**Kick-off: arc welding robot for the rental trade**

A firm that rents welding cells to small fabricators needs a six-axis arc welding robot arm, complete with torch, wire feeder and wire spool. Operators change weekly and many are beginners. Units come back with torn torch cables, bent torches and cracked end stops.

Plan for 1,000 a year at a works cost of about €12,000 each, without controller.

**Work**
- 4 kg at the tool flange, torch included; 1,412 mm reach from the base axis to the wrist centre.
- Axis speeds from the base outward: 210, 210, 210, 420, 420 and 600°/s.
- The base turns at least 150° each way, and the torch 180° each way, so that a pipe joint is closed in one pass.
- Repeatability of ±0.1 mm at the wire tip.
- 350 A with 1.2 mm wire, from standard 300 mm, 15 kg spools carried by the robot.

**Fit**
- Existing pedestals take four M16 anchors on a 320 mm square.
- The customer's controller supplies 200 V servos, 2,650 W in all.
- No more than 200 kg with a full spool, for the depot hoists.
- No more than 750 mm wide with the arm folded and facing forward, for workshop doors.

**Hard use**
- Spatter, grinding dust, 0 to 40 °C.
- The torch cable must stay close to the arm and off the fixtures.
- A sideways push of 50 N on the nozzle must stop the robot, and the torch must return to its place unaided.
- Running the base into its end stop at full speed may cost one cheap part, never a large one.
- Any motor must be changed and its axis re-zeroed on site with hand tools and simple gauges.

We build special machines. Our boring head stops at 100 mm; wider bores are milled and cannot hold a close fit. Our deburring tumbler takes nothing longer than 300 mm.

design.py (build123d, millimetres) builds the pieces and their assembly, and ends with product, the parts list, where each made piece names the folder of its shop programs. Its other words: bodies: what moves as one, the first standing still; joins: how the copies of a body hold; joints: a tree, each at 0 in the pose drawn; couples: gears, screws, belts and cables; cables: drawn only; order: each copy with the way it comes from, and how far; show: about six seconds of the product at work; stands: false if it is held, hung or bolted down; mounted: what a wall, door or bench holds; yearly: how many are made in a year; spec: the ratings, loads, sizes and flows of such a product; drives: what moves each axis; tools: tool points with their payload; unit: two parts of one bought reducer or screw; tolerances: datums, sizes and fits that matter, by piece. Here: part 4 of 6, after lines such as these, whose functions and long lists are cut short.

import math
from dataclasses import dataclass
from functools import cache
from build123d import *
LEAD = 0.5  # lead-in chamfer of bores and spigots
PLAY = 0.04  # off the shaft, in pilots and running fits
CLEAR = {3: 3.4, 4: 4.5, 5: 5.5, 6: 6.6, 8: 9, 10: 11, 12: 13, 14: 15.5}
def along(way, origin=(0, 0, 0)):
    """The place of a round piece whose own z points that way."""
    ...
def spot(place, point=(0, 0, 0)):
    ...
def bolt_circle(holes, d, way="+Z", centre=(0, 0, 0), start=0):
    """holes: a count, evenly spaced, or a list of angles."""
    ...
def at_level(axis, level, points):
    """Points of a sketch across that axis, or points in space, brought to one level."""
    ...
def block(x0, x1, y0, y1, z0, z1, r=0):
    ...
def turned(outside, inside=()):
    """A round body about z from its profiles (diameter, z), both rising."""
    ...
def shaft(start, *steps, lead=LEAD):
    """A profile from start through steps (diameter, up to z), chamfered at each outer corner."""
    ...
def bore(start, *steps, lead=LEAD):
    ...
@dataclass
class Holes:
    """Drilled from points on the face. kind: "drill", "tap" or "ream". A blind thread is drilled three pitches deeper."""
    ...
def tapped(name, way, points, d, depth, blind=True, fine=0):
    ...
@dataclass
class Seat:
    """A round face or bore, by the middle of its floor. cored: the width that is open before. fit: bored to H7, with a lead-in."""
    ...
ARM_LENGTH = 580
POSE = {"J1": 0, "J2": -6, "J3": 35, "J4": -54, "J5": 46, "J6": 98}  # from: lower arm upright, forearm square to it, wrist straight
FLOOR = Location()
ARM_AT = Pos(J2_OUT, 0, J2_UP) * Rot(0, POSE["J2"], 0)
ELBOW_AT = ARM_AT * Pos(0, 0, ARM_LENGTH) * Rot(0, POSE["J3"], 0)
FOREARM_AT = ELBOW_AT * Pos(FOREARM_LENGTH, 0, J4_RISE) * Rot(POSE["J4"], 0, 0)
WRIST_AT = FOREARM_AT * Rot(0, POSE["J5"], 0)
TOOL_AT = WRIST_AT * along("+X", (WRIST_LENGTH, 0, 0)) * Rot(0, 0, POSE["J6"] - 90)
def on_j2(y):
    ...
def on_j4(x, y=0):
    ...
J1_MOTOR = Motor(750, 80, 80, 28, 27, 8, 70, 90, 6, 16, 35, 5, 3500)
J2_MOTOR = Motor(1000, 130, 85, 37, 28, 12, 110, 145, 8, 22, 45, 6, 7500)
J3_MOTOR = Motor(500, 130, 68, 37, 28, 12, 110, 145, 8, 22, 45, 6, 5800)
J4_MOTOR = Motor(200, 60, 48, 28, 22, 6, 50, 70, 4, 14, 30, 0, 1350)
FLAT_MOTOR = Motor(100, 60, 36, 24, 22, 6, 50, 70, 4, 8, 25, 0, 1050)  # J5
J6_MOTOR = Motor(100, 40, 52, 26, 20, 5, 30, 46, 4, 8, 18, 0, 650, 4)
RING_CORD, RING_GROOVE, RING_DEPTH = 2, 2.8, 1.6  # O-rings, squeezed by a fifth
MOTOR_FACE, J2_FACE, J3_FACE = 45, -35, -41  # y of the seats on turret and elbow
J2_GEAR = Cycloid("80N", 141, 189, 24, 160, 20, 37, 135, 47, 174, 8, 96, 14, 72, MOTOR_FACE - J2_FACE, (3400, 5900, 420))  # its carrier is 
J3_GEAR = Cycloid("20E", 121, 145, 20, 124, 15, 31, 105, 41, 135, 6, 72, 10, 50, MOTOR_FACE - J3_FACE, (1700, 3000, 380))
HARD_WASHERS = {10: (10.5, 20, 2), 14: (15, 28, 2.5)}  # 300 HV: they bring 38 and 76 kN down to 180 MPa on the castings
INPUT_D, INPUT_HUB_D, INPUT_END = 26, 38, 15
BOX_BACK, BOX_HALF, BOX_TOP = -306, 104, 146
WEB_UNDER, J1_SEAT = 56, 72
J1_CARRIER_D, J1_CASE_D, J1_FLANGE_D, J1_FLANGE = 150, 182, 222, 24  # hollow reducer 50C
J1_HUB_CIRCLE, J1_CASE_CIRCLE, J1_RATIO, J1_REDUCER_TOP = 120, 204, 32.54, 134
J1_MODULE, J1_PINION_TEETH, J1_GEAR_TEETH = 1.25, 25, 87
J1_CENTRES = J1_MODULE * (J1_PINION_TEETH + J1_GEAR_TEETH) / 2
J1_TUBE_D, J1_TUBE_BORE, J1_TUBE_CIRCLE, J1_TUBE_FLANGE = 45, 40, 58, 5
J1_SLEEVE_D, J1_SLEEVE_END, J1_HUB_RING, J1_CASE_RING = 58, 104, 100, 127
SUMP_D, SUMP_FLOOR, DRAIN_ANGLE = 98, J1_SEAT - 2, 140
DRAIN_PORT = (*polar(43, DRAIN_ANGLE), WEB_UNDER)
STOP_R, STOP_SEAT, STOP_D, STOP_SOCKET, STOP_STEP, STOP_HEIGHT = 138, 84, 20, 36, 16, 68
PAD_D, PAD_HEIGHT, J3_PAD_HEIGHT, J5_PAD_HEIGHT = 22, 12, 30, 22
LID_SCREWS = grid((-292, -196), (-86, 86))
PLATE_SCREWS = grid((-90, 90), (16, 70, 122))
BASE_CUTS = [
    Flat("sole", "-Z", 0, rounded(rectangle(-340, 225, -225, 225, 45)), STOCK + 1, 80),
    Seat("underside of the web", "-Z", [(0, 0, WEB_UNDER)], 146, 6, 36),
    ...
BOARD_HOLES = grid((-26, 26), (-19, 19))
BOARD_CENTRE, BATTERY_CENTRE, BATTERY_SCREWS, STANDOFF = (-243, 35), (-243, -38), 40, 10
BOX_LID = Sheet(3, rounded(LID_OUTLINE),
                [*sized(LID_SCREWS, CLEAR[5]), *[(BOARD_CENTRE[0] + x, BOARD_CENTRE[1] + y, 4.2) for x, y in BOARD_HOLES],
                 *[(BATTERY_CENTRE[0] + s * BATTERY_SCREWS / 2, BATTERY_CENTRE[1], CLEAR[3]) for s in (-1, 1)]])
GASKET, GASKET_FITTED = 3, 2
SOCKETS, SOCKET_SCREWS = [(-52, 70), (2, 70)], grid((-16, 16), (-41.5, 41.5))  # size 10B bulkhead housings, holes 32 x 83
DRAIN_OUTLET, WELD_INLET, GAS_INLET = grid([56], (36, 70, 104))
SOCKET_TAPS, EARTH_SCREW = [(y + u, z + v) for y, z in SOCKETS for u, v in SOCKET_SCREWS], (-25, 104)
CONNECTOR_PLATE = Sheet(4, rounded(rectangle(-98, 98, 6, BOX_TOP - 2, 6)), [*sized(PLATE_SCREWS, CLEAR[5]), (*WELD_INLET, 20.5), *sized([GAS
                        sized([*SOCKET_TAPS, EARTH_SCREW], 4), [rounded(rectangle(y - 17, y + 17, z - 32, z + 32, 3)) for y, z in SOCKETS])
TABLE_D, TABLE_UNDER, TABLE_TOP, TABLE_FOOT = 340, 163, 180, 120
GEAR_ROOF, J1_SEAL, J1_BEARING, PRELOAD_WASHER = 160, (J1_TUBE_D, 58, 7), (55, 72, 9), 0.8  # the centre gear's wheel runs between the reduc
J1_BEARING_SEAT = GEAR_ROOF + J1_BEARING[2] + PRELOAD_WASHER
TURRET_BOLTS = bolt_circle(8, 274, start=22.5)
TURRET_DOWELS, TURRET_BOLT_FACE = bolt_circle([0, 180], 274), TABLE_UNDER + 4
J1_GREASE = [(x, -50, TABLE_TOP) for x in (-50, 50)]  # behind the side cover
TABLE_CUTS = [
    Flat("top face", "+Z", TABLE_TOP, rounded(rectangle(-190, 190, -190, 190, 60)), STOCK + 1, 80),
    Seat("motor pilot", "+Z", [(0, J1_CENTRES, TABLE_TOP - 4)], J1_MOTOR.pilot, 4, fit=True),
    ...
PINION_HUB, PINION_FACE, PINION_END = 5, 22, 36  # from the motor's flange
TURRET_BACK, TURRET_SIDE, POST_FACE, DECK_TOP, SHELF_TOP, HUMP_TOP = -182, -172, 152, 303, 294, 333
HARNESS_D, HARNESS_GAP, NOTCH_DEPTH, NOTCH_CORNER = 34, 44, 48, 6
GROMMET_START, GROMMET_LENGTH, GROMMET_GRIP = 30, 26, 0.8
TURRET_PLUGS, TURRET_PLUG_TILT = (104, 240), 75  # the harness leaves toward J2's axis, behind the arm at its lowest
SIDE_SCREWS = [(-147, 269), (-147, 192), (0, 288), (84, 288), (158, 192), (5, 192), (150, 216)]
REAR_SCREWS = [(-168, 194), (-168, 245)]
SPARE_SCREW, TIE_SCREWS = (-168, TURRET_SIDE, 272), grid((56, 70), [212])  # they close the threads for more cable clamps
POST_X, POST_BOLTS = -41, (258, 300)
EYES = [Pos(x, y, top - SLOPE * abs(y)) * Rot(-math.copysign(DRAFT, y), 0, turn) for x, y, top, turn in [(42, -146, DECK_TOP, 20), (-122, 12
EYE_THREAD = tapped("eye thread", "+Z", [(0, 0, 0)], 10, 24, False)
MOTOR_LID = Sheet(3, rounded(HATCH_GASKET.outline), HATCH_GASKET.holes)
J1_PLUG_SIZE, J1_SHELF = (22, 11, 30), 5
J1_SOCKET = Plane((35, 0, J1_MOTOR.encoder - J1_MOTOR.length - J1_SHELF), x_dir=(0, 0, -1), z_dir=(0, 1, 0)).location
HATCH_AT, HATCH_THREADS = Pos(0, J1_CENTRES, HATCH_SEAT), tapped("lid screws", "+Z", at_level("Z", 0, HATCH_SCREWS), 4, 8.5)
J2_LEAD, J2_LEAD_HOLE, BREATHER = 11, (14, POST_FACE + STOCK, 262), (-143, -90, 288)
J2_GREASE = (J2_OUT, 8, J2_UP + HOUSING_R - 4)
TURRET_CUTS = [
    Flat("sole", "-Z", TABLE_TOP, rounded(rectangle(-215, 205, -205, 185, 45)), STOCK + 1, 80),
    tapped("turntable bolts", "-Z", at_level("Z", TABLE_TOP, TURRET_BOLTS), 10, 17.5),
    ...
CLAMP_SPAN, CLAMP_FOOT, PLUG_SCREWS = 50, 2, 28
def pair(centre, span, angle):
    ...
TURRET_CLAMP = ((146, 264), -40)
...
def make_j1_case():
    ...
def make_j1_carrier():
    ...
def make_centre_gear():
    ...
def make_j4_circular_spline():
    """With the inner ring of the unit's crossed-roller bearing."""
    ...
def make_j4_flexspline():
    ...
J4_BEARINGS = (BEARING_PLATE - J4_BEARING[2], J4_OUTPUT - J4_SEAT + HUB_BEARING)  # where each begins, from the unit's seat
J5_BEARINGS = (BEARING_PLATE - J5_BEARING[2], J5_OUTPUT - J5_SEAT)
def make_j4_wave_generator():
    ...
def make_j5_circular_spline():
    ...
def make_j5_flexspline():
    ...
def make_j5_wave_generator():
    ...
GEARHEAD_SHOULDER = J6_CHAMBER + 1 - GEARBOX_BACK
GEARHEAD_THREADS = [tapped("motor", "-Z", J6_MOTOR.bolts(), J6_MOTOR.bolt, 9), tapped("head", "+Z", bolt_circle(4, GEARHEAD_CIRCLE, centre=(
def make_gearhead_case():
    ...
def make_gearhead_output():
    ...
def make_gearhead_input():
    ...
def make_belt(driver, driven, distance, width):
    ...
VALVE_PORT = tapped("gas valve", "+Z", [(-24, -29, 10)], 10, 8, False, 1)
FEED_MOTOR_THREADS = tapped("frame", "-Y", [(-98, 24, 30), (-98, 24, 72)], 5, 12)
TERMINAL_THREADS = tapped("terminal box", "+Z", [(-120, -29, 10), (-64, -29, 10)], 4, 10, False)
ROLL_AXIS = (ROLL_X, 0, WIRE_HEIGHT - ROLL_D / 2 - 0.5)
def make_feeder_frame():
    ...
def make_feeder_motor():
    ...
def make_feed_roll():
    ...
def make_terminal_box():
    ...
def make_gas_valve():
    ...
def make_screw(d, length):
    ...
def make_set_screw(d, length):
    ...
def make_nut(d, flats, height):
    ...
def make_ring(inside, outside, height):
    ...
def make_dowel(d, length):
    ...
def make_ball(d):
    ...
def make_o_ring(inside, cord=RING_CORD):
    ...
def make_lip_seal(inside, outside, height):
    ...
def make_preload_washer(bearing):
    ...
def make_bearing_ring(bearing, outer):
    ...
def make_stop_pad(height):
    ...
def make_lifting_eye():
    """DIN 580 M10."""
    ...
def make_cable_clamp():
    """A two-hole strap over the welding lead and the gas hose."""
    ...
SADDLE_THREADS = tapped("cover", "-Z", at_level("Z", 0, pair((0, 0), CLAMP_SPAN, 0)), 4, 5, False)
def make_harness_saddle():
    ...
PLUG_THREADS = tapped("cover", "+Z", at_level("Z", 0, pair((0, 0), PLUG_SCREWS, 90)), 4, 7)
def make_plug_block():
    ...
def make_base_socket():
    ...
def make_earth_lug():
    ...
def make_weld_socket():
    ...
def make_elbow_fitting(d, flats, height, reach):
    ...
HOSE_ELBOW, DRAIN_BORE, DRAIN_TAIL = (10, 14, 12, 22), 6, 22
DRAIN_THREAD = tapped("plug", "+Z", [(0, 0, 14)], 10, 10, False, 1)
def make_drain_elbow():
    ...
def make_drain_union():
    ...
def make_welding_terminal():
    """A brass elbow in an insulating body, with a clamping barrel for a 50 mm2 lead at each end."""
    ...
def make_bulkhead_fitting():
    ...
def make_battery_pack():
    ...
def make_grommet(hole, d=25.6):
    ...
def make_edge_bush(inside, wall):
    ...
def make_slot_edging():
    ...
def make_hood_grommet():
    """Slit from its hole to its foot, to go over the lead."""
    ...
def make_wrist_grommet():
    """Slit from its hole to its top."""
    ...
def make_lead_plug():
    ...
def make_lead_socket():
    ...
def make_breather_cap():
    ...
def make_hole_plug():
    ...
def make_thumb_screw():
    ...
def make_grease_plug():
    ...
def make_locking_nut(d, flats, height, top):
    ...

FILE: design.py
def make_shock_switch():
    return lathe_piece((shaft(-SWITCH_STUD, (4, 0), (5.5, 2), (4, 28), (2.5, PLUNGER_BACK - CAP_TOP), lead=0.3), ()))


def make_cable_plug():
    end = PIN_END - 0.3
    with BuildPart() as part:
        add(turned(shaft(FERRULE_BACK, (TORCH_CABLE, PLUNGER_BACK - 1), (HOLDER_D - 0.5, HOLDER_BACK), (PIN_D - PLAY, PIN_STEP - 0.3), (PIN_NOSE - PLAY, PIN_RING - 1),
                         (PIN_NOSE - 1.6 * NECK_CORD, PIN_RING + 1), (PIN_NOSE - PLAY, end), lead=0.2), bore(FERRULE_BACK, (7, end))))
        with Locations(*PIN_SCREWS.values()):
            add(block(-3.5, 3.5, -3.5, 3.5, PIN_FLAT, PIN_D), mode=Mode.SUBTRACT)
    return part.part


def make_wire_eyelet():
    with BuildPart() as part:
        add(turned(shaft(-EYELET_MOUTH, (22, 0), (10, EYELET_SHANK))))
        Hole(2)
        for end, r in ((0, EYELET_MOUTH), (-1, 2)):
            fillet(part.edges().group_by(Axis.Z)[end].sort_by(SortBy.RADIUS)[0], r)
    return part.part


def make_drive_pin():
    return lathe_piece((shaft(0, (DRIVE_PIN_D, DRIVE_PIN_LENGTH)), ()))


def make_wire_spool():
    return lathe_piece(([(SPOOL_D, 0), (SPOOL_D, 5), (WINDING_D, 5), (WINDING_D, SPOOL_WIDTH - 5), (SPOOL_D, SPOOL_WIDTH - 5), (SPOOL_D, SPOOL_WIDTH)], bore(0, (SPOOL_BORE, SPOOL_WIDTH))),
                       [Seat("pockets", "+Z", bolt_circle(6, 130, centre=(0, 0, 5)), 50, SPOOL_WIDTH), Holes("driving hole", "-Z", [(*DRIVE_PIN, 0)], DRIVE_HOLE, 25)])


# ================================================================ places
LINKS = {"base": FLOOR, "turret": FLOOR, "lower arm": ARM_AT, "elbow": ELBOW_AT, "forearm": FOREARM_AT, "wrist": WRIST_AT, "torch": TOOL_AT}
FLIP = Rot(180, 0, 0)


def up(z):
    return Pos(0, 0, z)


def turn(angle):
    return Rot(0, 0, angle)


def on_side(place, y, centre=(0, 0), angle=0):
    """A place on a link's right side."""
    return place * along("-Y", (centre[0], y, centre[1])) * turn(angle)


LID_AT, PLATE_AT = up(BOX_TOP + GASKET_FITTED), along("+X", (BOX_BACK - CONNECTOR_PLATE.thickness, 0, 0))
BOARD_AT = LID_AT * Pos(*BOARD_CENTRE, BOX_LID.thickness - STANDOFF) * FLIP
DRAIN_ELBOW_AT, DRAIN_AT = Pos(*DRAIN_PORT) * turn(DRAIN_ANGLE) * FLIP, PLATE_AT * Pos(*DRAIN_OUTLET) * FLIP
EARTH_AT = PLATE_AT * Pos(*EARTH_SCREW, CONNECTOR_PLATE.thickness)
SOCKETS_AT = [PLATE_AT * Pos(*p) * FLIP for p in SOCKETS]
J1_MOTOR_AT = along("-Z", (0, J1_CENTRES, TABLE_TOP))
J1_ROTOR_AT = J1_MOTOR_AT * turn(90 + 180 / J1_PINION_TEETH)
J1_PLUG_AT, MOTOR_LID_AT = J1_MOTOR_AT * J1_SOCKET, HATCH_AT * up(GASKET_FITTED)
J2_MOTOR_AT, J2_GEAR_AT = along("-Y", on_j2(MOTOR_FACE)) * turn(180), along("-Y", on_j2(J2_FACE))
J3_MOTOR_AT, J3_GEAR_AT = on_side(ELBOW_AT, MOTOR_FACE, angle=90), on_side(ELBOW_AT, J3_FACE)
J4_MOTOR_AT = ELBOW_AT * along("+X", on_j4(DRUM_BACK - J4_MOTOR_PLATE.thickness, J4_CENTRES)) * turn(90)

J4_GEAR_AT, RING_AT = (ELBOW_AT * along("+X", on_j4(x)) for x in (J4_SEAT, DRUM_FRONT))
J4_OUTPUT_AT = J4_GEAR_AT * turn(POSE["J4"])
HUB_AT = J4_OUTPUT_AT * up(J4_OUTPUT - J4_SEAT)
MOTOR_PLATE_AT = on_side(FOREARM_AT, J5_MOTOR_FACE, (-J5_CENTRES, 0))
J5_MOTOR_AT, J5_GEAR_AT = MOTOR_PLATE_AT * turn(90), FOREARM_AT * along("+Y", (0, J5_SEAT, 0))
PULLEYS = [(J4_DRIVER, J4_MOTOR_AT * up(J4_BELT + J4_DRIVER.width - DRUM_BACK + J4_MOTOR_PLATE.thickness) * FLIP), (J4_DRIVEN, J4_GEAR_AT * up(J4_BELT - J4_SEAT)),
           (J5_DRIVER, J5_MOTOR_AT * up(J5_MOTOR_FACE - J5_BELT)), (J5_DRIVEN, J5_GEAR_AT * up(J5_BELT - J5_DRIVEN.width - J5_SEAT))]
PULLEY_BODIES = ["J4 rotor", "J4 input", "J5 rotor", "J5 input"]
J4_BEARINGS_AT, J5_BEARINGS_AT = [J4_GEAR_AT * up(z) for z in J4_BEARINGS], [J5_GEAR_AT * up(z) for z in J5_BEARINGS]
J4_TUBE_AT, J5_TUBE_AT = FOREARM_AT * Rot(-30, 0, 0), on_side(WRIST_AT, WRIST_FLOOR)
COUPLINGS_AT = [*[FOREARM_AT * place for place in FOREARM_COUPLINGS], WRIST_AT * WRIST_COUPLING]
CARRIERS_AT = [(J2_GEAR, on_side(ARM_AT, J2_FACE)), (J3_GEAR, on_side(ARM_AT, J3_FACE, (0, ARM_LENGTH)))]
J2_HUB_AT, J3_HUB_AT, TURRET_BOLTS_AT = on_side(ARM_AT, J2_BOLT_FACE), on_side(ARM_AT, J3_BOLT_FACE, (0, ARM_LENGTH)), up(TURRET_BOLT_FACE) * FLIP
J6_MOTOR_AT = WRIST_AT * along("+X", (GEARBOX_BACK, 0, -J6_CENTRES)) * turn(180)
J6_ENCODER_AT = J6_MOTOR_AT * turn(45)
J6_PLUG_AT = J6_ENCODER_AT * Pos(*J6_MOTOR.socket)
J6_PINION_AT = J6_MOTOR_AT * turn(-90 - POSE["J6"] * J6_GEAR_TEETH / J6_PINION_TEETH + 180 / J6_PINION_TEETH - SCISSOR_TWIST / 2)
HOOD_AT, NOSE_AT = WRIST_AT * along("-X", (GEARBOX_BACK, 0, -J6_CENTRES)), WRIST_AT * along("+X", (HEAD_FRONT, 0, 0))
WRIST_COVER_AT = WRIST_AT * along("+Y", (0, WRIST_INNER, 0))
TIP_AT = TOOL_AT * NECK_END
BRACKET_AT = ELBOW_AT * up(FEEDER_PAD)
INSULATOR_AT = BRACKET_AT * FEEDER_BRACKET.leg(FEEDER_BRACKET.flanges[0]) * Pos(FEEDER_HALF, 0, FEEDER_BRACKET.thickness) * turn(90)
FEEDER_AT = INSULATOR_AT * up(INSULATOR)
ROLL_AT, VALVE_AT = FEEDER_AT * along("+Y", ROLL_AXIS), FEEDER_AT * Pos(*VALVE_PORT.points[0])
SPOOL_AT = along("+Y", (SPOOL_X, SPOOL_Y, SPOOL_Z))
SPOOL_ARM_AT = on_side(FLOOR, SPOOL_Y, (SPOOL_X, SPOOL_Z), -SPOOL_ARM_TILT)
SPOOL_HEAD_AT = on_side(FLOOR, SPOOL_Y - SPOOL_ARM.thickness, (SPOOL_X, SPOOL_Z))
CONDUIT_PLATE_AT = SPOOL_ARM_AT * SPOOL_ARM.leg(SPOOL_ARM.flanges[0]) * Pos(CONDUIT_HOLE[0], -CONDUIT_HOLE[1], SPOOL_ARM.thickness)
CONDUIT_AT = CONDUIT_PLATE_AT * up(CONDUIT_PLATE)
AXLE_AT, EYELET_AT = SPOOL_AT * up(AXLE_FOOT), SPOOL_AT * EYELET
BRAKE_WASHER = 2.5
BRAKE_TOP = BRAKE_SEAT + BRAKE_WASHER + BRAKE_SPRING["fitted_length"]
CLAMPS_AT = [on_side(FLOOR, TURRET_SIDE - SIDE_COVER.thickness, *TURRET_CLAMP), *[on_side(ARM_AT, ARM_SIDE - ARM_COVER.thickness, *c) for c in ARM_CLAMPS],
             *[on_side(ELBOW_AT, ELBOW_SIDE - ELBOW_COVER.thickness, *c) for c in ELBOW_CLAMPS]]
SADDLE_AT = on_side(ARM_AT, ARM_SIDE, HARNESS_SADDLE) * FLIP
PLUGS_AT = [on_side(FLOOR, TURRET_SIDE, TURRET_PLUGS, TURRET_PLUG_TILT), on_side(ELBOW_AT, ELBOW_SIDE, ELBOW_PLUGS, ELBOW_PLUG_TILT + 180)]
WELD_OUTLET_AT, GAS_OUTLET_AT = (on_side(FLOOR, TURRET_SIDE - REAR_BOX.thickness, p, a) for p, a in ((WELD_OUTLET, 14), (GAS_OUTLET, 0)))
GREASE_AT = [Pos(*J1_GREASE[0]), Pos(*J2_GREASE), *[ARM_AT * along("-Y", p) for p in ARM_GREASE], ELBOW_AT * along("-X", J3_GREASE), Pos(*J1_GREASE[1]),
             DRAIN_AT * Pos(*DRAIN_THREAD.points[0])]
RING_SINK = RING_DEPTH / 2

# All screws are class 12.9 and, like the set screws, go in with thread locker.
# Cap screws: thread, length, body, place, the way that the heads look, and where they bear.
FASTENINGS = {
    "J1 carrier": (10, 30, "base", FLOOR, "-Z", bolt_circle(9, J1_HUB_CIRCLE, centre=(0, 0, WEB_UNDER))),
    "J1 tube": (4, 12, "base", up(WEB_UNDER), "-Z", J1_TUBE_CUTS[0].points),
    "lid": (5, 12, "base", LID_AT, "+Z", at_level("Z", BOX_LID.thickness, LID_SCREWS)),
    "battery": (3, 10, "base", LID_AT, "+Z", at_level("Z", BOX_LID.thickness, pair(BATTERY_CENTRE, BATTERY_SCREWS, 0))),
    "board": (3, 8, "base", BOARD_AT, "+Z", at_level("Z", BOARD_SIZE[2], BOARD_HOLES)),
    "connector plate": (5, 12, "base", PLATE_AT, "-Z", at_level("Z", 0, PLATE_SCREWS)),
    "sockets": (4, 8, "base", PLATE_AT, "-Z", at_level("Z", -4, SOCKET_TAPS)),
    "earth": (4, 5, "base", EARTH_AT, "+Z", [(0, 0, 1)]),
    "J1 case": (10, 40, "turret", FLOOR, "-Z", bolt_circle(8, J1_CASE_CIRCLE, centre=(0, 0, TABLE_FOOT - J1_FLANGE), start=22.5)),
    "turret": (10, 30, "turret", TURRET_BOLTS_AT * up(HARD_WASHERS[10][2]), "+Z", TURRET_BOLTS),
    "J1 motor": (6, 16, "turret", J1_MOTOR_AT * up(-J1_MOTOR.flange), "-Z", J1_MOTOR.bolts()),
    "J1 pinion": (6, 16, "J1 rotor", J1_ROTOR_AT, "+Z", [(0, 0, PINION_END + 2)]),
    "motor lid": (4, 12, "turret", MOTOR_LID_AT * up(MOTOR_LID.thickness), "+Z", HATCH_THREADS.points),
    "J2 case": (8, 40, "turret", J2_GEAR_AT * up(J2_GEAR.flange), "+Z", J2_GEAR.case_bolts()),
    "J2 motor": (8, 25, "turret", J2_MOTOR_AT * up(-J2_MOTOR.flange), "-Z", J2_MOTOR.bolts()),
    "J2 input": (6, 25, "J2 rotor", J2_MOTOR_AT, "+Z", [(0, 0, J2_MOTOR.reach + INPUT_END)]),
    "side cover": (5, 12, "turret", FLOOR, "-Y", at_level("Y", TURRET_SIDE - SIDE_COVER.thickness, SIDE_SCREWS)),
    "rear box": (5, 12, "turret", FLOOR, "-Y", at_level("Y", TURRET_SIDE - REAR_BOX.thickness, REAR_SCREWS)),
    "turret spare": (5, 12, "turret", FLOOR, "-Y", [SPARE_SCREW]),
    "cover spares": (4, 5, "turret", FLOOR, "-Y", at_level("Y", TURRET_SIDE - SIDE_COVER.thickness, TIE_SCREWS)),
    "turret plugs": (4, 10, "turret", PLUGS_AT[0] * up(SIDE_COVER.thickness), "+Z", PLUG_THREADS.points),
    "post": (8, 16, "turret", FLOOR, "+Y", [(POST_X, POST_FACE + POST_WALL, z) for z in POST_BOLTS]),
    "conduit plate": (4, 16, "turret", CONDUIT_AT, "+Z", at_level("Z", 1, CONDUIT_SCREWS)),
    "spool flange": (8, 20, "turret", SPOOL_HEAD_AT * up(SPOOL_HEAD.thickness), "+Z", SPOOL_BOLTS),
    "spool axle": (10, 35, "turret", SPOOL_HEAD_AT, "+Z", [(0, 0, SPOOL_HEAD.thickness)]),
    "J2 hub": (14, 45, "lower arm", J2_HUB_AT * up(HARD_WASHERS[14][2]), "+Z", J2_GEAR.hub_bolts()),
    "J3 hub": (10, 40, "lower arm", J3_HUB_AT * up(HARD_WASHERS[10][2]), "+Z", J3_GEAR.hub_bolts()),
    "arm cover": (5, 12, "lower arm", ARM_AT, "-Y", at_level("Y", ARM_SIDE - ARM_COVER.thickness, ARM_SCREWS)),
    "saddle": (4, 8, "lower arm", SADDLE_AT * up(-ARM_COVER.thickness), "-Z", SADDLE_THREADS.points),
    "J3 case": (6, 35, "elbow", J3_GEAR_AT * up(J3_GEAR.flange), "+Z", J3_GEAR.case_bolts()),
    "J3 motor": (8, 25, "elbow", J3_MOTOR_AT * up(-J3_MOTOR.flange), "-Z", J3_MOTOR.bolts()),
    "J3 input": (6, 25, "J3 rotor", J3_MOTOR_AT, "+Z", [(0, 0, J3_MOTOR.reach + INPUT_END)]),
    "J4 reducer": (5, 30, "elbow", J4_GEAR_AT * up(J4_WALL - J4_SEAT), "-Z", J4_PLATE_CUTS[0].points),
    "front ring": (5, 12, "elbow", RING_AT, "+Z", RING_CUTS[1].points),
    "lobe": (5, 12, "elbow", ELBOW_AT, "+X", [LOBE_SCREW]),
    "belt cover": (5, 12, "elbow", ELBOW_AT, "-X", at_level("X", DRUM_BACK - BELT_COVER.thickness, BELT_SCREWS)),
    "J4 motor": (4, 10, "elbow", J4_MOTOR_AT * up(-J4_MOTOR.flange), "-Z", J4_MOTOR.bolts()),
    "J4 motor plate": (5, 16, "elbow", ELBOW_AT, "-X", at_level("X", DRUM_BACK - J4_MOTOR_PLATE.thickness, J4_PLATE_SCREWS)),
    "elbow cover": (4, 12, "elbow", ELBOW_AT, "-Y", at_level("Y", ELBOW_SIDE - ELBOW_COVER.thickness, ELBOW_SCREWS)),
    "elbow plugs": (4, 10, "elbow", PLUGS_AT[1] * up(ELBOW_COVER.thickness), "+Z", PLUG_THREADS.points),
    "bracket": (6, 16, "elbow", BRACKET_AT, "+Z", at_level("Z", FEEDER_BRACKET.thickness, BRACKET_SCREWS)),
    "insulator": (5, 16, "elbow", INSULATOR_AT, "-Z", at_level("Z", -FEEDER_BRACKET.thickness, INSULATOR_SCREWS)),
    "feeder": (6, 14, "elbow", INSULATOR_AT * up(-FEEDER_WASHER), "-Z", INSULATOR_CUTS[2].points),
    "feeder motor": (5, 25, "elbow", FEEDER_AT, "-Y", at_level("Y", 8, FEED_MOTOR_THREADS.points)),
    "terminal box": (4, 12, "elbow", FEEDER_AT, "+Z", at_level("Z", 14, TERMINAL_THREADS.points)),
    "J4 hub": (6, 25, "forearm", FOREARM_AT, "+X", HUB_SCREWS),
    "J4 output": (5, 25, "forearm", HUB_AT * up(-J4_FLANGE), "-Z", HUB_CUTS[0].points),
    "J5 reducer": (3, 30, "forearm", J5_GEAR_AT * up(J5_HEADS), "+Z", bolt_circle(8, J5_FIXED_CIRCLE, start=22.5)),
    "J5 motor": (4, 10, "forearm", J5_MOTOR_AT * up(-FLAT_MOTOR.flange), "-Z", FLAT_MOTOR.bolts()),
    "motor plate": (4, 12, "forearm", MOTOR_PLATE_AT, "+Z", at_level("Z", MOTOR_PLATE.thickness, PLATE_SLOTS)),
    "forearm cover": (4, 12, "forearm", FOREARM_AT, "-Y", at_level("Y", FOREARM_SIDE - FOREARM_COVER_SEAT, FOREARM_SCREWS)),
    "lead guide": (3, 12, "forearm", FOREARM_AT, "-Y", GUIDE_SCREWS),
    "forearm sockets": (3, 8, "forearm", FOREARM_AT, "-Y", [spot(place, SOCKET_EAR) for place in FOREARM_COUPLINGS]),
    "wrist socket": (3, 8, "wrist", COUPLINGS_AT[2], "+Z", [SOCKET_EAR]),
    "wrist rim": (4, 5, "wrist", WRIST_AT, "+Z", [RIM_SCREW]),
    "belt port": (6, 8, "forearm", FOREARM_AT, "+Z", [BELT_PORT]),
    "J5 output": (3, 20, "wrist", J5_TUBE_AT, "-Z", J5_TUBE_CUTS[0].points),
    "wrist cover": (3, 10, "wrist", WRIST_COVER_AT, "+Z", at_level("Z", WRIST_COVER_SEAT, WRIST_SCREWS)),
    "tongue": (6, 16, "wrist", WRIST_AT, "-Y", at_level("Y", WRIST_OUTER + 6, TONGUE_SCREWS)),
    "ears": (4, 35, "wrist", WRIST_AT, "-X", at_level("X", HEAD_BACK, EARS)),
    "nose": (4, 12, "wrist", NOSE_AT, "+Z", at_level("Z", 5, NOSE_SCREWS)),
    "gearhead": (3, 12, "wrist", J6_MOTOR_AT * up(J6_CHAMBER - 4 - J6_SEAT), "+Z", GEARHEAD_THREADS[1].points),
    "J6 motor": (4, 12, "wrist", J6_MOTOR_AT * up(-J6_MOTOR.flange), "-Z", J6_MOTOR.bolts()),
    "hood": (3, 12, "wrist", HOOD_AT, "+Z", at_level("Z", HOOD_FLANGE, HOOD_SCREWS)),
    "J6 pinion": (4, 10, "J6 pinion", J6_PINION_AT, "+Z", [(0, 0, GEARHEAD_SHOULDER + J6_PINION_WIDTH + 1.5)]),
    "tool": (5, 12, "torch", TOOL_AT, "+Z", TOOL_SCREWS),
    "sensor cap": (4, 25, "torch", TOOL_AT, "-Z", at_level("Z", ADAPTER_TOP, CLOSING_SCREWS)),
    "sensor": (4, 25, "torch", TOOL_AT, "+Z", HOUSING_SCREWS),
    "neck clamp": (NECK_CLAMP.screw, 12, "torch", TOOL_AT, "+Y", [NECK_CLAMP.head]),
    **{f"{body} clamp": (pulley.screw, 4 * pulley.screw, body, place, "+Y", [pulley.clamp.head]) for body, (pulley, place) in zip(PULLEY_BODIES, PULLEYS)},
    **{f"clamp {k + 1}": (4, 6, body, CLAMPS_AT[k], "+Z", at_level("Z", CLAMP_FOOT, pair((0, 0), CLAMP_SPAN, 0))) for k, body in enumerate(["turret", "lower arm", "lower arm", "elbow", "elbow"])},
}


def screw_copies(d, length):
    return [place * along(way, p) * make_screw(d, length) for *size, _, place, way, points in FASTENINGS.values() if size == [d, length] for p in points]


def screw_names(fastening):
    before = list(FASTENINGS.values())[:list(FASTENINGS).index(fastening)]
    d, length, *_, points = FASTENINGS[fastening]
    first = sum(len(f[-1]) for f in before if f[:2] == (d, length))
    return [f"Screw M{d}x{length}-{first + k + 1}" for k in range(len(points))]


if __name__ == "__main__":
    copies = lambda piece, places: [place * piece for place in places]
    assembly = Compound(children=[
        FLOOR * make_base(),  # Base-1
        Pos(-STOP_R, 0, STOP_SEAT) * make_stop_pin(),  # Stop pin-1
        DRAIN_ELBOW_AT * make_drain_elbow(),  # Drain elbow-1
        DRAIN_AT * make_drain_union(),  # Drain union-1
        up(BOX_TOP) * make_box_gasket(),  # Box gasket-1
        LID_AT * make_box_lid(),  # Box lid-1
        PLATE_AT * make_connector_plate(),  # Connector plate-1
        *copies(make_base_socket(), SOCKETS_AT),  # Base socket
        EARTH_AT * make_earth_lug(),  # Earth lug-1
        PLATE_AT * Pos(*WELD_INLET) * FLIP * make_weld_socket(),  # Welding socket-1
        *copies(make_bulkhead_fitting(), [PLATE_AT * Pos(*GAS_INLET) * FLIP, CONDUIT_AT]),  # Bulkhead fitting
        *copies(make_nut(20, 24, 5), [PLATE_AT * Pos(*WELD_INLET, CONNECTOR_PLATE.thickness), WELD_OUTLET_AT * up(-REAR_BOX.thickness) * FLIP]),  # Lock nut M20
        *copies(make_nut(10, 16, 5), [PLATE_AT * Pos(*GAS_INLET, CONNECTOR_PLATE.thickness), GAS_OUTLET_AT * up(-REAR_BOX.thickness) * FLIP,
                                      CONDUIT_PLATE_AT * FLIP, PLATE_AT * Pos(*DRAIN_OUTLET, CONNECTOR_PLATE.thickness), EYELET_AT * up(FORMED_WALL)]),  # Lock nut M10
        LID_AT * Pos(*BATTERY_CENTRE) * make_battery_pack(),  # Battery pack-1
        BOARD_AT * make_battery_board(),  # Battery board-1
        *copies(make_ring(3, 4.2, STANDOFF), [BOARD_AT * Pos(*p, -STANDOFF) for p in BOARD_HOLES]),  # Standoff
        up(WEB_UNDER) * make_j1_cable_tube(),  # J1 cable tube-1
        FLOOR * make_j1_carrier(),  # J1 reducer carrier-1
        FLOOR * make_j1_case(),  # J1 reducer case-1
        turn(90) * make_centre_gear(),  # J1 centre gear-1
        FLOOR * make_turntable(),  # Turntable-1
        up(J1_BEARING_SEAT) * make_lip_seal(*J1_SEAL),  # J1 seal-1
        up(GEAR_ROOF) * make_bearing_ring(J1_BEARING, True),  # J1 bearing outer-1
        up(GEAR_ROOF) * make_bearing_ring(J1_BEARING, False),  # J1 bearing inner-1
        up(GEAR_ROOF + J1_BEARING[2]) * make_preload_washer(J1_BEARING),  # J1 preload washer-1
        *copies(make_dowel(8, 20), [*[Pos(x, y, TABLE_TOP - 10) for x, y, _ in TURRET_DOWELS],
                                    *[place * up(gear.output - 10) * Pos(*gear.hub_dowel()) for gear, place in CARRIERS_AT]]),  # Dowel 8x20
        *copies(make_ring(*HARD_WASHERS[10]), [*[TURRET_BOLTS_AT * Pos(*p) for p in TURRET_BOLTS], *[J3_HUB_AT * Pos(*p) for p in J3_GEAR.hub_bolts()]]),  # Washer M10
        *copies(make_ring(*HARD_WASHERS[14]), [J2_HUB_AT * Pos(*p) for p in J2_GEAR.hub_bolts()]),  # Washer M14
        J1_MOTOR_AT * make_stator(J1_MOTOR),  # J1 stator-1
        J1_ROTOR_AT * make_keyed_rotor(J1_MOTOR),  # J1 rotor-1
        J1_MOTOR_AT * make_brake(J1_MOTOR),  # J1 brake-1
        J1_MOTOR_AT * make_j1_encoder(),  # J1 encoder-1
        J1_PLUG_AT * make_motor_plug(*J1_PLUG_SIZE),  # J1 plug-1

        *copies(make_o_ring(J2_GEAR.hub_ring), [J1_MOTOR_AT * up(-RING_SINK), J2_GEAR_AT * up(J2_GEAR.output - RING_SINK)]),  # O-ring 72
        up(J1_SEAT + RING_SINK) * make_o_ring(J1_HUB_RING),  # O-ring 100-1
        up(J1_CASE_RING) * make_o_ring(J1_CASE_D - 2 * RING_CORD),  # O-ring 178-1
        up(WEB_UNDER + RING_GROOVE / 2) * make_o_ring(J1_TUBE_D),  # O-ring 45-1
        J1_ROTOR_AT * make_j1_pinion(),  # J1 pinion-1
        J1_ROTOR_AT * up(PINION_END) * make_ring(6.6, 22, 2),  # End washer M6-1
        FLOOR * make_turret(),  # Turret-1
        HATCH_AT * make_hatch_gasket(),  # Hatch gasket-1
        MOTOR_LID_AT * make_motor_lid(),  # Motor lid-1
        on_side(FLOOR, TURRET_SIDE) * make_side_cover(),  # Side cover-1
        along("+X", (REAR_BACK, 0, 0)) * make_rear_box(),  # Rear box-1
        WELD_OUTLET_AT * make_welding_terminal(),  # Welding terminal-1
        GAS_OUTLET_AT * make_elbow_fitting(*HOSE_ELBOW),  # Gas elbow-1
        *copies(make_plug_block(), PLUGS_AT),  # Plug block
        *copies(make_harness_grommet(), [place * along("-X", (GROMMET_START + GROMMET_LENGTH, 0, -NOTCH_DEPTH / 2)) for place in PLUGS_AT]),  # Harness grommet
        Pos(*BREATHER) * make_breather_cap(),  # Breather cap-1
        *copies(make_lifting_eye(), EYES),  # Lifting eye
        J2_MOTOR_AT * make_stator(J2_MOTOR),  # J2 stator-1
        J2_MOTOR_AT * make_keyed_rotor(J2_MOTOR),  # J2 rotor-1
        J2_MOTOR_AT * make_brake(J2_MOTOR),  # J2 brake-1
        J2_MOTOR_AT * make_encoder(J2_MOTOR),  # J2 encoder-1
        *copies(make_o_ring(J2_MOTOR.pilot + 2), [J2_MOTOR_AT * up(-RING_SINK), J3_MOTOR_AT * up(-RING_SINK)]),  # O-ring 112
        J2_MOTOR_AT * make_input_gear(J2_MOTOR, J2_GEAR.motor_gap + J2_GEAR.output - 4),  # J2 input gear-1
        J2_GEAR_AT * make_cycloid_case(J2_GEAR),  # J2 reducer case-1
        CARRIERS_AT[0][1] * make_cycloid_carrier(J2_GEAR),  # J2 reducer carrier-1
        J2_GEAR_AT * up(-J2_GEAR.spigot / 2) * make_o_ring(J2_GEAR.pilot - 2 * RING_CORD),  # O-ring 156-1
        ARM_AT * make_lower_arm(),  # Lower arm-1
        on_side(ARM_AT, ARM_SIDE) * make_arm_cover(),  # Arm cover-1
        CARRIERS_AT[1][1] * make_cycloid_carrier(J3_GEAR),  # J3 reducer carrier-1
        J3_GEAR_AT * up(J3_GEAR.output - RING_SINK) * make_o_ring(J3_GEAR.hub_ring),  # O-ring 50-1
        J3_GEAR_AT * up(-J3_GEAR.spigot / 2) * make_o_ring(J3_GEAR.pilot - 2 * RING_CORD),  # O-ring 120-1
        J3_GEAR_AT * make_cycloid_case(J3_GEAR),  # J3 reducer case-1
        J3_MOTOR_AT * make_input_gear(J3_MOTOR, J3_GEAR.motor_gap + J3_GEAR.output - 4),  # J3 input gear-1
        J3_MOTOR_AT * make_stator(J3_MOTOR),  # J3 stator-1
        J3_MOTOR_AT * make_keyed_rotor(J3_MOTOR),  # J3 rotor-1
        J3_MOTOR_AT * make_brake(J3_MOTOR),  # J3 brake-1
        J3_MOTOR_AT * make_encoder(J3_MOTOR),  # J3 encoder-1
        ELBOW_AT * make_elbow_housing(),  # Elbow housing-1
        on_side(ELBOW_AT, ELBOW_SIDE) * make_elbow_cover(),  # Elbow cover-1
        ELBOW_AT * along("+X", (DRUM_BACK - BELT_COVER.thickness, 0, 0)) * make_belt_cover(),  # Belt cover-1
        RING_AT * make_front_ring(),  # Front ring-1
        RING_AT * up(RING_FLANGE) * make_lip_seal(*J4_SEAL),  # J4 seal-1
        ELBOW_AT * Pos(*BLANKING_PLUG) * make_grommet(0),  # Blanking plug-1
        along("+Y", J2_LEAD_HOLE) * make_grommet(J2_LEAD, 27),  # J2 grommet-1
        ELBOW_AT * along("-X", (DRUM_BACK, *LEAD_OUTLET)) * make_grommet(21),  # Grommet-1
        ELBOW_AT * along("+X", (DRUM_BACK - J4_MOTOR_PLATE.thickness, 0, 0)) * make_j4_motor_plate(),  # J4 motor plate-1
        J4_MOTOR_AT * make_stator(J4_MOTOR),  # J4 stator-1
        J4_MOTOR_AT * make_rotor(J4_MOTOR),  # J4 rotor-1
        J4_MOTOR_AT * make_brake(J4_MOTOR),  # J4 brake-1
        J4_MOTOR_AT * make_encoder(J4_MOTOR),  # J4 encoder-1
        J5_MOTOR_AT * make_stator(FLAT_MOTOR),  # Flat stator-1
        J5_MOTOR_AT * make_rotor(FLAT_MOTOR),  # Flat rotor-1
        J5_MOTOR_AT * make_brake(FLAT_MOTOR),  # Flat brake-1
        J5_MOTOR_AT * make_encoder(FLAT_MOTOR),  # Flat encoder-1
        PULLEYS[0][1] * make_j4_motor_pulley(),  # J4 motor pulley-1
        PULLEYS[1][1] * make_j4_pulley(),  # J4 pulley-1
        PULLEYS[1][1] * up(1) * make_belt(J4_DRIVER, J4_DRIVEN, J4_CENTRES, 9),  # J4 belt-1
        J4_GEAR_AT * make_j4_bearing_plate(),  # J4 bearing plate-1
        *copies(make_bearing_ring(J4_BEARING, True), J4_BEARINGS_AT),  # J4 bearing outer
        *copies(make_bearing_ring(J4_BEARING, False), J4_BEARINGS_AT),  # J4 bearing inner
        J4_BEARINGS_AT[1] * up(J4_BEARING[2]) * make_preload_washer(J4_BEARING),  # J4 preload washer-1
        J4_GEAR_AT * make_j4_circular_spline(),  # J4 circular spline-1
        J4_GEAR_AT * make_j4_wave_generator(),  # J4 wave generator-1
        J4_OUTPUT_AT * make_j4_flexspline(),  # J4 flexspline-1
        HUB_AT * make_j4_hub(),  # J4 hub-1
        J4_TUBE_AT * make_j4_cable_tube(),  # J4 cable tube-1
        J4_TUBE_AT * make_slot_edging(),  # Slot edging-1
        *copies(make_edge_bush(J4_TUBE_D - 2 * J4_TUBE_WALL, J4_TUBE_WALL), [FOREARM_AT * along(way, (x, 0, 0)) for way, x in zip(("+X", "-X"), J4_TUBE_ENDS)]),  # Edge bush
        FOREARM_AT * make_forearm(),  # Forearm-1
        on_side(FOREARM_AT, FOREARM_SIDE) * make_forearm_cover(),  # Forearm cover-1
        *copies(make_hole_plug(), [*[FOREARM_AT * along("+X", p) for p in at_level("X", CABLE_SCOOP[0][0], HUB_SCREWS[2:4])],
                                   ELBOW_AT * along("+X", LOBE_PLUG) * up(-6)]),  # Hole plug
        MOTOR_PLATE_AT * make_motor_plate(),  # Motor plate-1
        PULLEYS[2][1] * make_j5_motor_pulley(),  # J5 motor pulley-1
        PULLEYS[3][1] * make_j5_pulley(),  # J5 pulley-1
        PULLEYS[3][1] * up(0.75) * turn(180) * make_belt(J5_DRIVER, J5_DRIVEN, J5_CENTRES, 6),  # J5 belt-1
        J5_GEAR_AT * make_j5_circular_spline(),  # J5 circular spline-1
        J5_GEAR_AT * make_j5_wave_generator(),  # J5 wave generator-1
        J5_GEAR_AT * turn(POSE["J5"]) * make_j5_flexspline(),  # J5 flexspline-1
        J5_GEAR_AT * make_j5_bearing_plate(),  # J5 bearing plate-1
        *copies(make_bearing_ring(J5_BEARING, True), J5_BEARINGS_AT),  # J5 bearing outer
        *copies(make_bearing_ring(J5_BEARING, False), J5_BEARINGS_AT),  # J5 bearing inner
        J5_BEARINGS_AT[1] * up(J5_BEARING[2]) * make_preload_washer(J5_BEARING),  # J5 preload washer-1
        J5_TUBE_AT * make_j5_cable_tube(),  # J5 cable tube-1
        J5_TUBE_AT * up(-J5_TUBE_FLANGE - LEAD) * make_ring(J5_LINER_BORE, J5_TUBE_BORE + 0.08, J5_TUBE_FLANGE + J5_TUBE_LENGTH + 2 * LEAD),  # J5 liner-1
        J5_GEAR_AT * up(J5_BODY) * make_lip_seal(*J5_SEAL),  # J5 seal-1
        *copies(make_lead_socket(), COUPLINGS_AT),  # Lead socket
        *copies(make_lead_plug(), COUPLINGS_AT),  # Lead plug
        WRIST_AT * Pos(WRIST_NOTCH, NOTCH_LEAD, 7 - WRIST_HALF) * make_wrist_grommet(),  # Wrist grommet-1
        FOREARM_AT * Pos(0, TUNNEL_WALL) * make_lead_guide(),  # Lead guide-1
        WRIST_AT * make_wrist_arm(),  # Wrist arm-1
        WRIST_COVER_AT * make_wrist_cover(),  # Wrist cover-1
        WRIST_AT * make_wrist_head(),  # Wrist head-1
        NOSE_AT * make_wrist_nose(),  # Wrist nose-1
        HOOD_AT * make_motor_hood(),  # Motor hood-1
        HOOD_AT * make_hood_grommet(),  # Hood grommet-1
        J6_MOTOR_AT * make_stator(J6_MOTOR),  # J6 stator-1
        J6_MOTOR_AT * make_rotor(J6_MOTOR),  # J6 rotor-1
        J6_MOTOR_AT * make_brake(J6_MOTOR),  # J6 brake-1
        J6_ENCODER_AT * make_j6_encoder(),  # J6 encoder-1
        J6_PLUG_AT * make_motor_plug(*J6_PLUG_SIZE),  # J6 plug-1
        J6_MOTOR_AT * make_gearhead_case(),  # J6 gearhead case-1
        J6_MOTOR_AT * make_gearhead_input(),  # J6 wave generator-1
        J6_PINION_AT * make_gearhead_output(),  # J6 gearhead shaft-1
        J6_PINION_AT * up(GEARHEAD_SHOULDER) * make_j6_pinion(),  # J6 pinion-1
        J6_PINION_AT * up(GEARHEAD_SHOULDER) * turn(SCISSOR_TWIST) * make_scissor_gear(),  # Scissor gear-1
        *copies(make_scissor_spring(), [J6_PINION_AT * turn(angle) * along("+Y", (SCISSOR_R, -SCISSOR_SPRING["fitted_length"] / 2, GEARHEAD_SHOULDER + J6_PINION_HALF))
                                        for angle in SCISSOR_ANGLES]),  # Scissor spring
        J6_PINION_AT * Pos(*SCISSOR_PIN, GEARHEAD_SHOULDER) * make_ring(1.8, SCISSOR_PIN_D + 0.04, J6_PINION_WIDTH),  # Spring pin-1
        J6_PINION_AT * up(GEARHEAD_SHOULDER + J6_PINION_WIDTH) * make_ring(4.3, 25, 1.5),  # End washer M4-1
        *copies(make_ring(4.3, 12, 1), [CONDUIT_AT * Pos(*p) for p in CONDUIT_SCREWS]),  # Wide washer M4
        *copies(make_bearing_ring(J6_BEARING, True), [TOOL_AT * up(z) for z in (SPINDLE_BACK, SPINDLE_FRONT)]),  # J6 bearing outer
        *copies(make_bearing_ring(J6_BEARING, False), [TOOL_AT * up(z) for z in (SPINDLE_BACK, SPINDLE_FRONT)]),  # J6 bearing inner
        NOSE_AT * up(NOSE_SEAT + 0.5) * make_lip_seal(*J6_SEAL),  # J6 seal-1
        TOOL_AT * up(SPINDLE_BACK - J6_SHIM) * make_ring(72, J6_BEARING[1] - 0.2, J6_SHIM),  # J6 shim-1
        TOOL_AT * make_j6_spindle(),  # J6 spindle-1
        TOOL_AT * up(SPINDLE_BACK) * make_edge_bush(SPINDLE_BORE, 2),  # Spindle bush-1
        *copies(make_dowel(5, 12), [HUB_AT * Pos(*HUB_DOWEL, HUB_LENGTH - 6), on_side(WRIST_AT, WRIST_TONGUE + 5, TONGUE_DOWEL),
                                    TOOL_AT * Pos(*TOOL_DOWEL, -7), *[NOSE_AT * Pos(*p, -8) for p in NOSE_DOWELS]]),  # Dowel 5x12
        TOOL_AT * make_tool_adapter(),  # Tool adapter-1
        *copies(make_dowel(4, 16), [TOOL_AT * Pos(x, y, CAP_TOP - 10) for x, y, _ in SENSOR_DOWELS]),  # Dowel 4x16
        TOOL_AT * make_sensor_cap(),  # Sensor cap-1
        TOOL_AT * make_sensor_housing(),  # Sensor housing-1
        TOOL_AT * make_sensor_plunger(),  # Sensor plunger-1
        TOOL_AT * up(CAP_TOP) * make_sensor_spring(),  # Sensor spring-1
        *copies(make_shock_switch(), [TOOL_AT * Pos(*p) for p in SWITCHES]),  # Shock switch
        *copies(make_ball(BALL_D), [TOOL_AT * Pos(*p) * up(-BALL_D / 2) for p in BALL_SEATS.points]),  # Seat ball
        TOOL_AT * make_torch_holder(),  # Torch holder-1
        TOOL_AT * make_sensor_bush(),  # Sensor bush-1
        TOOL_AT * up(NECK_RING) * make_o_ring(NECK_TUBE, NECK_CORD),  # Neck ring-1
        TOOL_AT * make_cable_plug(),  # Torch cable plug-1
        TOOL_AT * up(PIN_RING) * make_o_ring(PIN_RING_D, NECK_CORD),  # Pin ring-1
        *copies(make_set_screw(6, 8), [TOOL_AT * place * up(PIN_FLAT + 8) for place in PIN_SCREWS.values()]),  # Pin screw
        TOOL_AT * along("-X", NECK_DIMPLE.points[0]) * up(6) * make_set_screw(5, 6),  # Neck screw-1
        TOOL_AT * make_torch_boot(),  # Torch boot-1
        TOOL_AT * make_torch_neck(),  # Torch neck-1
        TOOL_AT * swan_neck(*NECK_SLEEVE),  # Neck sleeve-1
        TOOL_AT * make_neck_jacket(),  # Neck jacket-1
        TIP_AT * make_tip_body(),  # Tip body-1
        TIP_AT * make_contact_tip(),  # Contact tip-1
        TIP_AT * make_nozzle_insulator(),  # Nozzle insulator-1
        TIP_AT * make_nozzle(),  # Nozzle-1
        BRACKET_AT * make_feeder_bracket(),  # Feeder bracket-1
        INSULATOR_AT * make_feeder_insulator(),  # Feeder insulator-1
        *copies(make_ring(6.4, 12, FEEDER_WASHER), [INSULATOR_AT * Pos(*p, FEEDER_SEAT - FEEDER_WASHER) for p in FEEDER_SCREWS]),  # Washer M6
        FEEDER_AT * make_feeder_frame(),  # Feeder frame-1
        FEEDER_AT * make_feeder_motor(),  # Feeder motor-1
        FEEDER_AT * make_terminal_box(),  # Terminal box-1
        VALVE_AT * make_gas_valve(),  # Gas valve-1
        ROLL_AT * make_feed_roll(),  # Feed roll-1
        Pos(POST_X, POST_FACE + POST_D / 2) * make_spool_post(),  # Spool post-1
        SPOOL_HEAD_AT * make_spool_head(),  # Spool head-1
        SPOOL_ARM_AT * make_spool_arm(),  # Spool arm-1
        CONDUIT_PLATE_AT * make_conduit_plate(),  # Conduit plate-1
        *copies(make_locking_nut(4, 7, 3.2, 5), [CONDUIT_PLATE_AT * Pos(*p, -SPOOL_ARM.thickness) * FLIP for p in CONDUIT_SCREWS]),  # Nut M4
        SPOOL_AT * make_spool_cover(),  # Spool cover-1
        EYELET_AT * make_wire_eyelet(),  # Wire eyelet-1
        *copies(make_ring(CLEAR[10], SPACER_D, COVER_WALL), [SPOOL_AT * Pos(x, y) for x, y, _ in SPOOL_HOLES]),  # Spacer ring
        SPOOL_AT * up(COVER_WALL) * make_axle_flange(),  # Axle flange-1
        AXLE_AT * make_spool_axle(),  # Spool axle-1
        AXLE_AT * make_ring(20.5, 40, BRAKE_LINING),  # Brake lining-1
        AXLE_AT * make_spool_hub(),  # Spool hub-1
        AXLE_AT * Pos(*DRIVE_PIN, BRAKE_LINING) * make_drive_pin(),  # Drive pin-1
        AXLE_AT * up(BRAKE_SEAT) * make_ring(13, 24, BRAKE_WASHER),  # Friction washer-1
        AXLE_AT * up(BRAKE_SEAT + BRAKE_WASHER) * make_brake_spring(),  # Brake spring-1
        AXLE_AT * up(BRAKE_TOP) * make_ring(13, 24, BRAKE_WASHER),  # Washer M12-1
        AXLE_AT * up(BRAKE_TOP + BRAKE_WASHER) * make_locking_nut(12, 18, 10.8, 14.4),  # Brake nut-1
        AXLE_AT * up(SPOOL_SEAT) * make_wire_spool(),  # Wire spool-1
        AXLE_AT * up(SPOOL_SEAT + SPOOL_WIDTH) * make_ring_nut(),  # Ring nut-1
        SPOOL_AT * up(COVER_DEPTH - LID_LAP) * make_spool_lid(),  # Spool lid-1
        AXLE_AT * up(AXLE_END + COVER_WALL) * make_thumb_screw(),  # Thumb screw-1
        SADDLE_AT * make_harness_saddle(),  # Harness saddle-1
        *copies(make_cable_clamp(), CLAMPS_AT),  # Cable clamp
        ARM_AT * along(*ARM_PADS[0]) * make_stop_pad(PAD_HEIGHT),  # Stop pad-1
        FOREARM_AT * along("+Y", J5_PAD) * make_stop_pad(J5_PAD_HEIGHT),  # J5 pad-1
        ARM_AT * along(*ARM_PADS[1]) * make_stop_pad(J3_PAD_HEIGHT),  # J3 pad-1
        *copies(make_grease_plug(), GREASE_AT),  # Grease plug
        *screw_copies(3, 8),  # Screw M3x8
        *screw_copies(3, 10),  # Screw M3x10
        *screw_copies(3, 12),  # Screw M3x12
        *screw_copies(3, 20),  # Screw M3x20
        *screw_copies(3, 30),  # Screw M3x30
        *screw_copies(4, 5),  # Screw M4x5
        *screw_copies(4, 6),  # Screw M4x6
        *screw_copies(4, 8),  # Screw M4x8
        *screw_copies(4, 10),  # Screw M4x10
        *screw_copies(4, 12),  # Screw M4x12
        *screw_copies(4, 16),  # Screw M4x16
        *screw_copies(4, 25),  # Screw M4x25
        *screw_copies(4, 35),  # Screw M4x35
        *screw_copies(5, 12),  # Screw M5x12
        *screw_copies(5, 16),  # Screw M5x16
        *screw_copies(5, 25),  # Screw M5x25
        *screw_copies(5, 30),  # Screw M5x30
        *screw_copies(6, 8),  # Screw M6x8
        *screw_copies(6, 14),  # Screw M6x14
        *screw_copies(6, 16),  # Screw M6x16
        *screw_copies(6, 25),  # Screw M6x25
        *screw_copies(6, 35),  # Screw M6x35
        *screw_copies(8, 16),  # Screw M8x16
        *screw_copies(8, 20),  # Screw M8x20
        *screw_copies(8, 25),  # Screw M8x25
        *screw_copies(8, 40),  # Screw M8x40
        *screw_copies(10, 30),  # Screw M10x30
        *screw_copies(10, 35),  # Screw M10x35
        *screw_copies(10, 40),  # Screw M10x40
        *screw_copies(14, 45),  # Screw M14x45
    ])


# ================================================================ the product
WHITE, BLUE = "#efebe1 paint", "#2a62a0 paint"
ALU, CAST_ALU, STEEL, ALLOY = "aluminium 6061-T6", "aluminium A356", "mild steel S235", "alloy steel 42CrMo4"  # the foundry solution treats and ages the castings to T6 before they are machined


def threads_of(*features):
    return [t for f in features if isinstance(f, Stud) or getattr(f, "kind", "") == "tap" for t in f.threads()]


def male(d, pitch, length):
    return Stud(d, pitch, -length, 0)


def sheet_taps(sheet):
    return [tapped("tapped holes", "+Z", [(x, y, sheet.thickness)], d, sheet.thickness, False) for x, y, d in sheet.taps]

def placed_threads(place, feature):
    return [{**t, "from": spot(place, t["from"]), "to": spot(place, t["to"])} for t in feature.threads()]


def made(name, material, finish, *features, more=()):
    threads = [*threads_of(*features), *more]
    return {name: {"folder": name.lower().replace(" ", "_"), "material": material, "finish": finish, **({"threads": threads} if threads else {})}}


def bought(name, sold_as, finish, material, grams, *features):
    return {name: {"bought": sold_as, "finish": finish, "material": material, "grams": grams, **({"threads": threads_of(*features)} if features else {})}}


def servo(name, motor):
    sold_as = f"AC servo motor {motor.square} square, 200 V {motor.watts} W, to {5000 if motor.key else 6000} rpm, with{' shaft seal,' * bool(motor.key)} 24 V brake and absolute encoder"
    return {**bought(f"{name} stator", sold_as, "black paint", "steel", round(0.52 * motor.grams)),
            **bought(f"{name} rotor", sold_as, "steel", "steel", round(0.22 * motor.grams), *[shaft_thread(motor.reach, 6)] * bool(motor.key)),
            **bought(f"{name} brake", sold_as, "black paint", "steel", round(0.2 * motor.grams)),
            **bought(f"{name} encoder", sold_as, "black plastic", "PBT-GF30", round(0.06 * motor.grams))}


def cycloid(name, gear):
    sold_as = f"cycloidal reducer RV-{gear.size}-{gear.ratio} with main bearings, lip seal and input gear"
    return {**bought(f"{name} reducer case", sold_as, WHITE, "steel", gear.grams[0]),
            **bought(f"{name} reducer carrier", sold_as, "steel", "steel", gear.grams[1], carrier_threads(gear)),
            **bought(f"{name} input gear", sold_as, "blackened steel", "steel", gear.grams[2])}


J1_UNIT = "hollow cycloidal reducer RV-50C with main bearings, lip seal and centre gear"
J4_UNIT = "hollow strain wave reducer, open unit size 32, 50:1, with crossed-roller bearing"
J5_UNIT = "hollow strain wave reducer, open high-torque unit size 17, 50:1, with crossed-roller bearing"
J6_UNIT = "strain wave gearbox CSF-11-30-2XH-J"
FEEDER = "wire feeder with 42 V 80 W gear motor"
THIN_BEARING = "sealed ball bearing 6812-2RS, 60 x 78 x 10"
GEAR_BEARING = "ball bearing 6811, 55 x 72 x 9"
J4_INPUT_BEARING, J5_INPUT_BEARING = "sealed ball bearing 6809-2RS, 45 x 58 x 7", "sealed ball bearing 6805-2RS, 25 x 37 x 7"

PIECES = {
    **made("Base", "cast iron", BLUE, *BASE_CUTS),
    **made("Stop pin", "structural steel S355", "blackened steel"),
    **made("Box gasket", "foam", "black rubber"),
    **made("Hatch gasket", "foam", "black rubber"),
    **made("Harness grommet", "rubber EPDM", "black rubber"),
    **made("Box lid", STEEL, BLUE),
    **made("Connector plate", STEEL, BLUE, *sheet_taps(CONNECTOR_PLATE)),
    **made("Battery board", "FR4", "green plastic"),
    **made("J1 cable tube", "steel C45", "blackened steel"),
    **made("Turntable", CAST_ALU, WHITE, *TABLE_CUTS),
    **made("J1 pinion", ALLOY, "steel"),
    **made("Turret", CAST_ALU, WHITE, *TURRET_CUTS, more=[*[t for eye in EYES for t in placed_threads(eye, EYE_THREAD)], *placed_threads(HATCH_AT, HATCH_THREADS)]),
    **made("Motor lid", STEEL, "zinc steel"),
    **made("Side cover", STEEL, WHITE, *sheet_taps(SIDE_COVER)),
    **made("Rear box", STEEL, WHITE),
    **made("Lower arm", CAST_ALU, WHITE, *ARM_CUTS),
    **made("Arm cover", STEEL, WHITE, *sheet_taps(ARM_COVER)),
    **made("Elbow housing", CAST_ALU, WHITE, *ELBOW_CUTS),
    **made("Elbow cover", STEEL, WHITE, *sheet_taps(ELBOW_COVER)),
    **made("Belt cover", ALU, WHITE),
    **made("J4 motor plate", STEEL, WHITE, *sheet_taps(J4_MOTOR_PLATE)),
    **made("Front ring", ALU, WHITE),
    **made("J4 motor pulley", ALU, "aluminium", *J4_DRIVER.clamp.holes),
    **made("J4 pulley", ALU, "aluminium", *J4_DRIVEN.clamp.holes),
    **made("J4 bearing plate", ALU, "aluminium"),
    **made("J4 hub", "steel C45", "blackened steel", *HUB_CUTS),
    **made("J4 cable tube", STEEL, "blackened steel"),
    **made("Forearm", CAST_ALU, WHITE, *FOREARM_CUTS),
    **made("Forearm cover", ALU, WHITE),
    **made("Motor plate", STEEL, "zinc steel", *sheet_taps(MOTOR_PLATE)),
    **made("J5 motor pulley", ALU, "aluminium", *J5_DRIVER.clamp.holes),
    **made("J5 pulley", ALU, "aluminium", *J5_DRIVEN.clamp.holes),
    **made("J5 bearing plate", ALU, "aluminium"),
    **made("J5 cable tube", ALU, "aluminium"),
    **made("Lead guide", "aluminium 6063-T6", "aluminium", GUIDE_THREADS),
    **made("Wrist arm", ALU, WHITE, *WRIST_CUTS),
    **made("Wrist cover", ALU, WHITE),
    **made("Wrist head", ALU, WHITE, *HEAD_CUTS),
    **made("Wrist nose", ALU, WHITE, *NOSE_CUTS),
    **made("Motor hood", CAST_ALU, WHITE),
    **made("J6 pinion", ALLOY, "steel"),
    **made("Scissor gear", ALLOY, "steel"),
    **made("Scissor spring", "spring steel", "blackened steel"),
    **made("J6 spindle", ALLOY, "steel", *SPINDLE_CUTS),
    **made("Tool adapter", ALU, "#34373c paint", *ADAPTER_CUTS),
    **made("Sensor cap", ALU, "#34373c paint", *CAP_CUTS),
    **made("Sensor housing", ALU, "#34373c paint", *HOUSING_CUTS),
    **made("Sensor plunger", "case-hardening steel 16MnCr5", "blackened steel"),
    **made("Sensor bush", "phenolic laminate", "black plastic"),
    **made("Sensor spring", "spring steel", "blackened steel"),
    **made("Torch holder", "brass C360", "brass", *HOLDER_CUTS, *NECK_CLAMP.holes),
    **made("Torch neck", "copper", "copper", more=placed_threads(NECK_END, tapped("tip body", "+Z", [(0, 0, 0)], NECK_STUD.d, NECK_THREAD, fine=NECK_STUD.pitch))),
    **made("Neck jacket", "stainless steel 304", "stainless steel"),
    **made("Torch boot", "silicone", "black rubber"),
    **made("Tip body", "brass C360", "brass", NECK_STUD, INSULATOR_STUD, TIP_THREAD),
    **made("Contact tip", "copper", "copper", TIP_STUD),
    **made("Nozzle", "copper", "copper", NOZZLE_THREAD),
    **made("Feeder bracket", STEEL, "zinc steel"),
    **made("Feeder insulator", "phenolic laminate", "#a5301f plastic", *INSULATOR_CUTS),
    **made("Spool post", STEEL, WHITE),
    **made("Spool head", STEEL, WHITE),
    **made("Spool arm", STEEL, WHITE),
    **made("Conduit plate", "phenolic laminate", "#a5501f plastic"),
    **made("Spool cover", "ABS", "#85888c plastic"),
    **made("Spool lid", "PC", "clear"),
    **made("Axle flange", STEEL, "zinc steel", *sheet_taps(AXLE_FLANGE)),
    **made("Spool axle", "steel C45", "blackened steel", *AXLE_THREADS, AXLE_STUD),
    **made("Spool hub", "acetal (POM)", "black plastic", HUB_STUD),
    **made("Ring nut", ALU, "aluminium", RING_NUT_THREAD),
    **made("Brake spring", "spring steel", "blackened steel"),
    **servo("J1", J1_MOTOR), **servo("J2", J2_MOTOR), **servo("J3", J3_MOTOR), **servo("J4", J4_MOTOR), **servo("Flat", FLAT_MOTOR), **servo("J6", J6_MOTOR),
    **cycloid("J2", J2_GEAR), **cycloid("J3", J3_GEAR),
    **bought("J1 reducer case", J1_UNIT, "steel", "steel", 6100),
    **bought("J1 reducer carrier", J1_UNIT, "steel", "steel", 7500, J1_CARRIER_THREADS),
    **bought("J1 centre gear", J1_UNIT, "blackened steel", "steel", 1000),
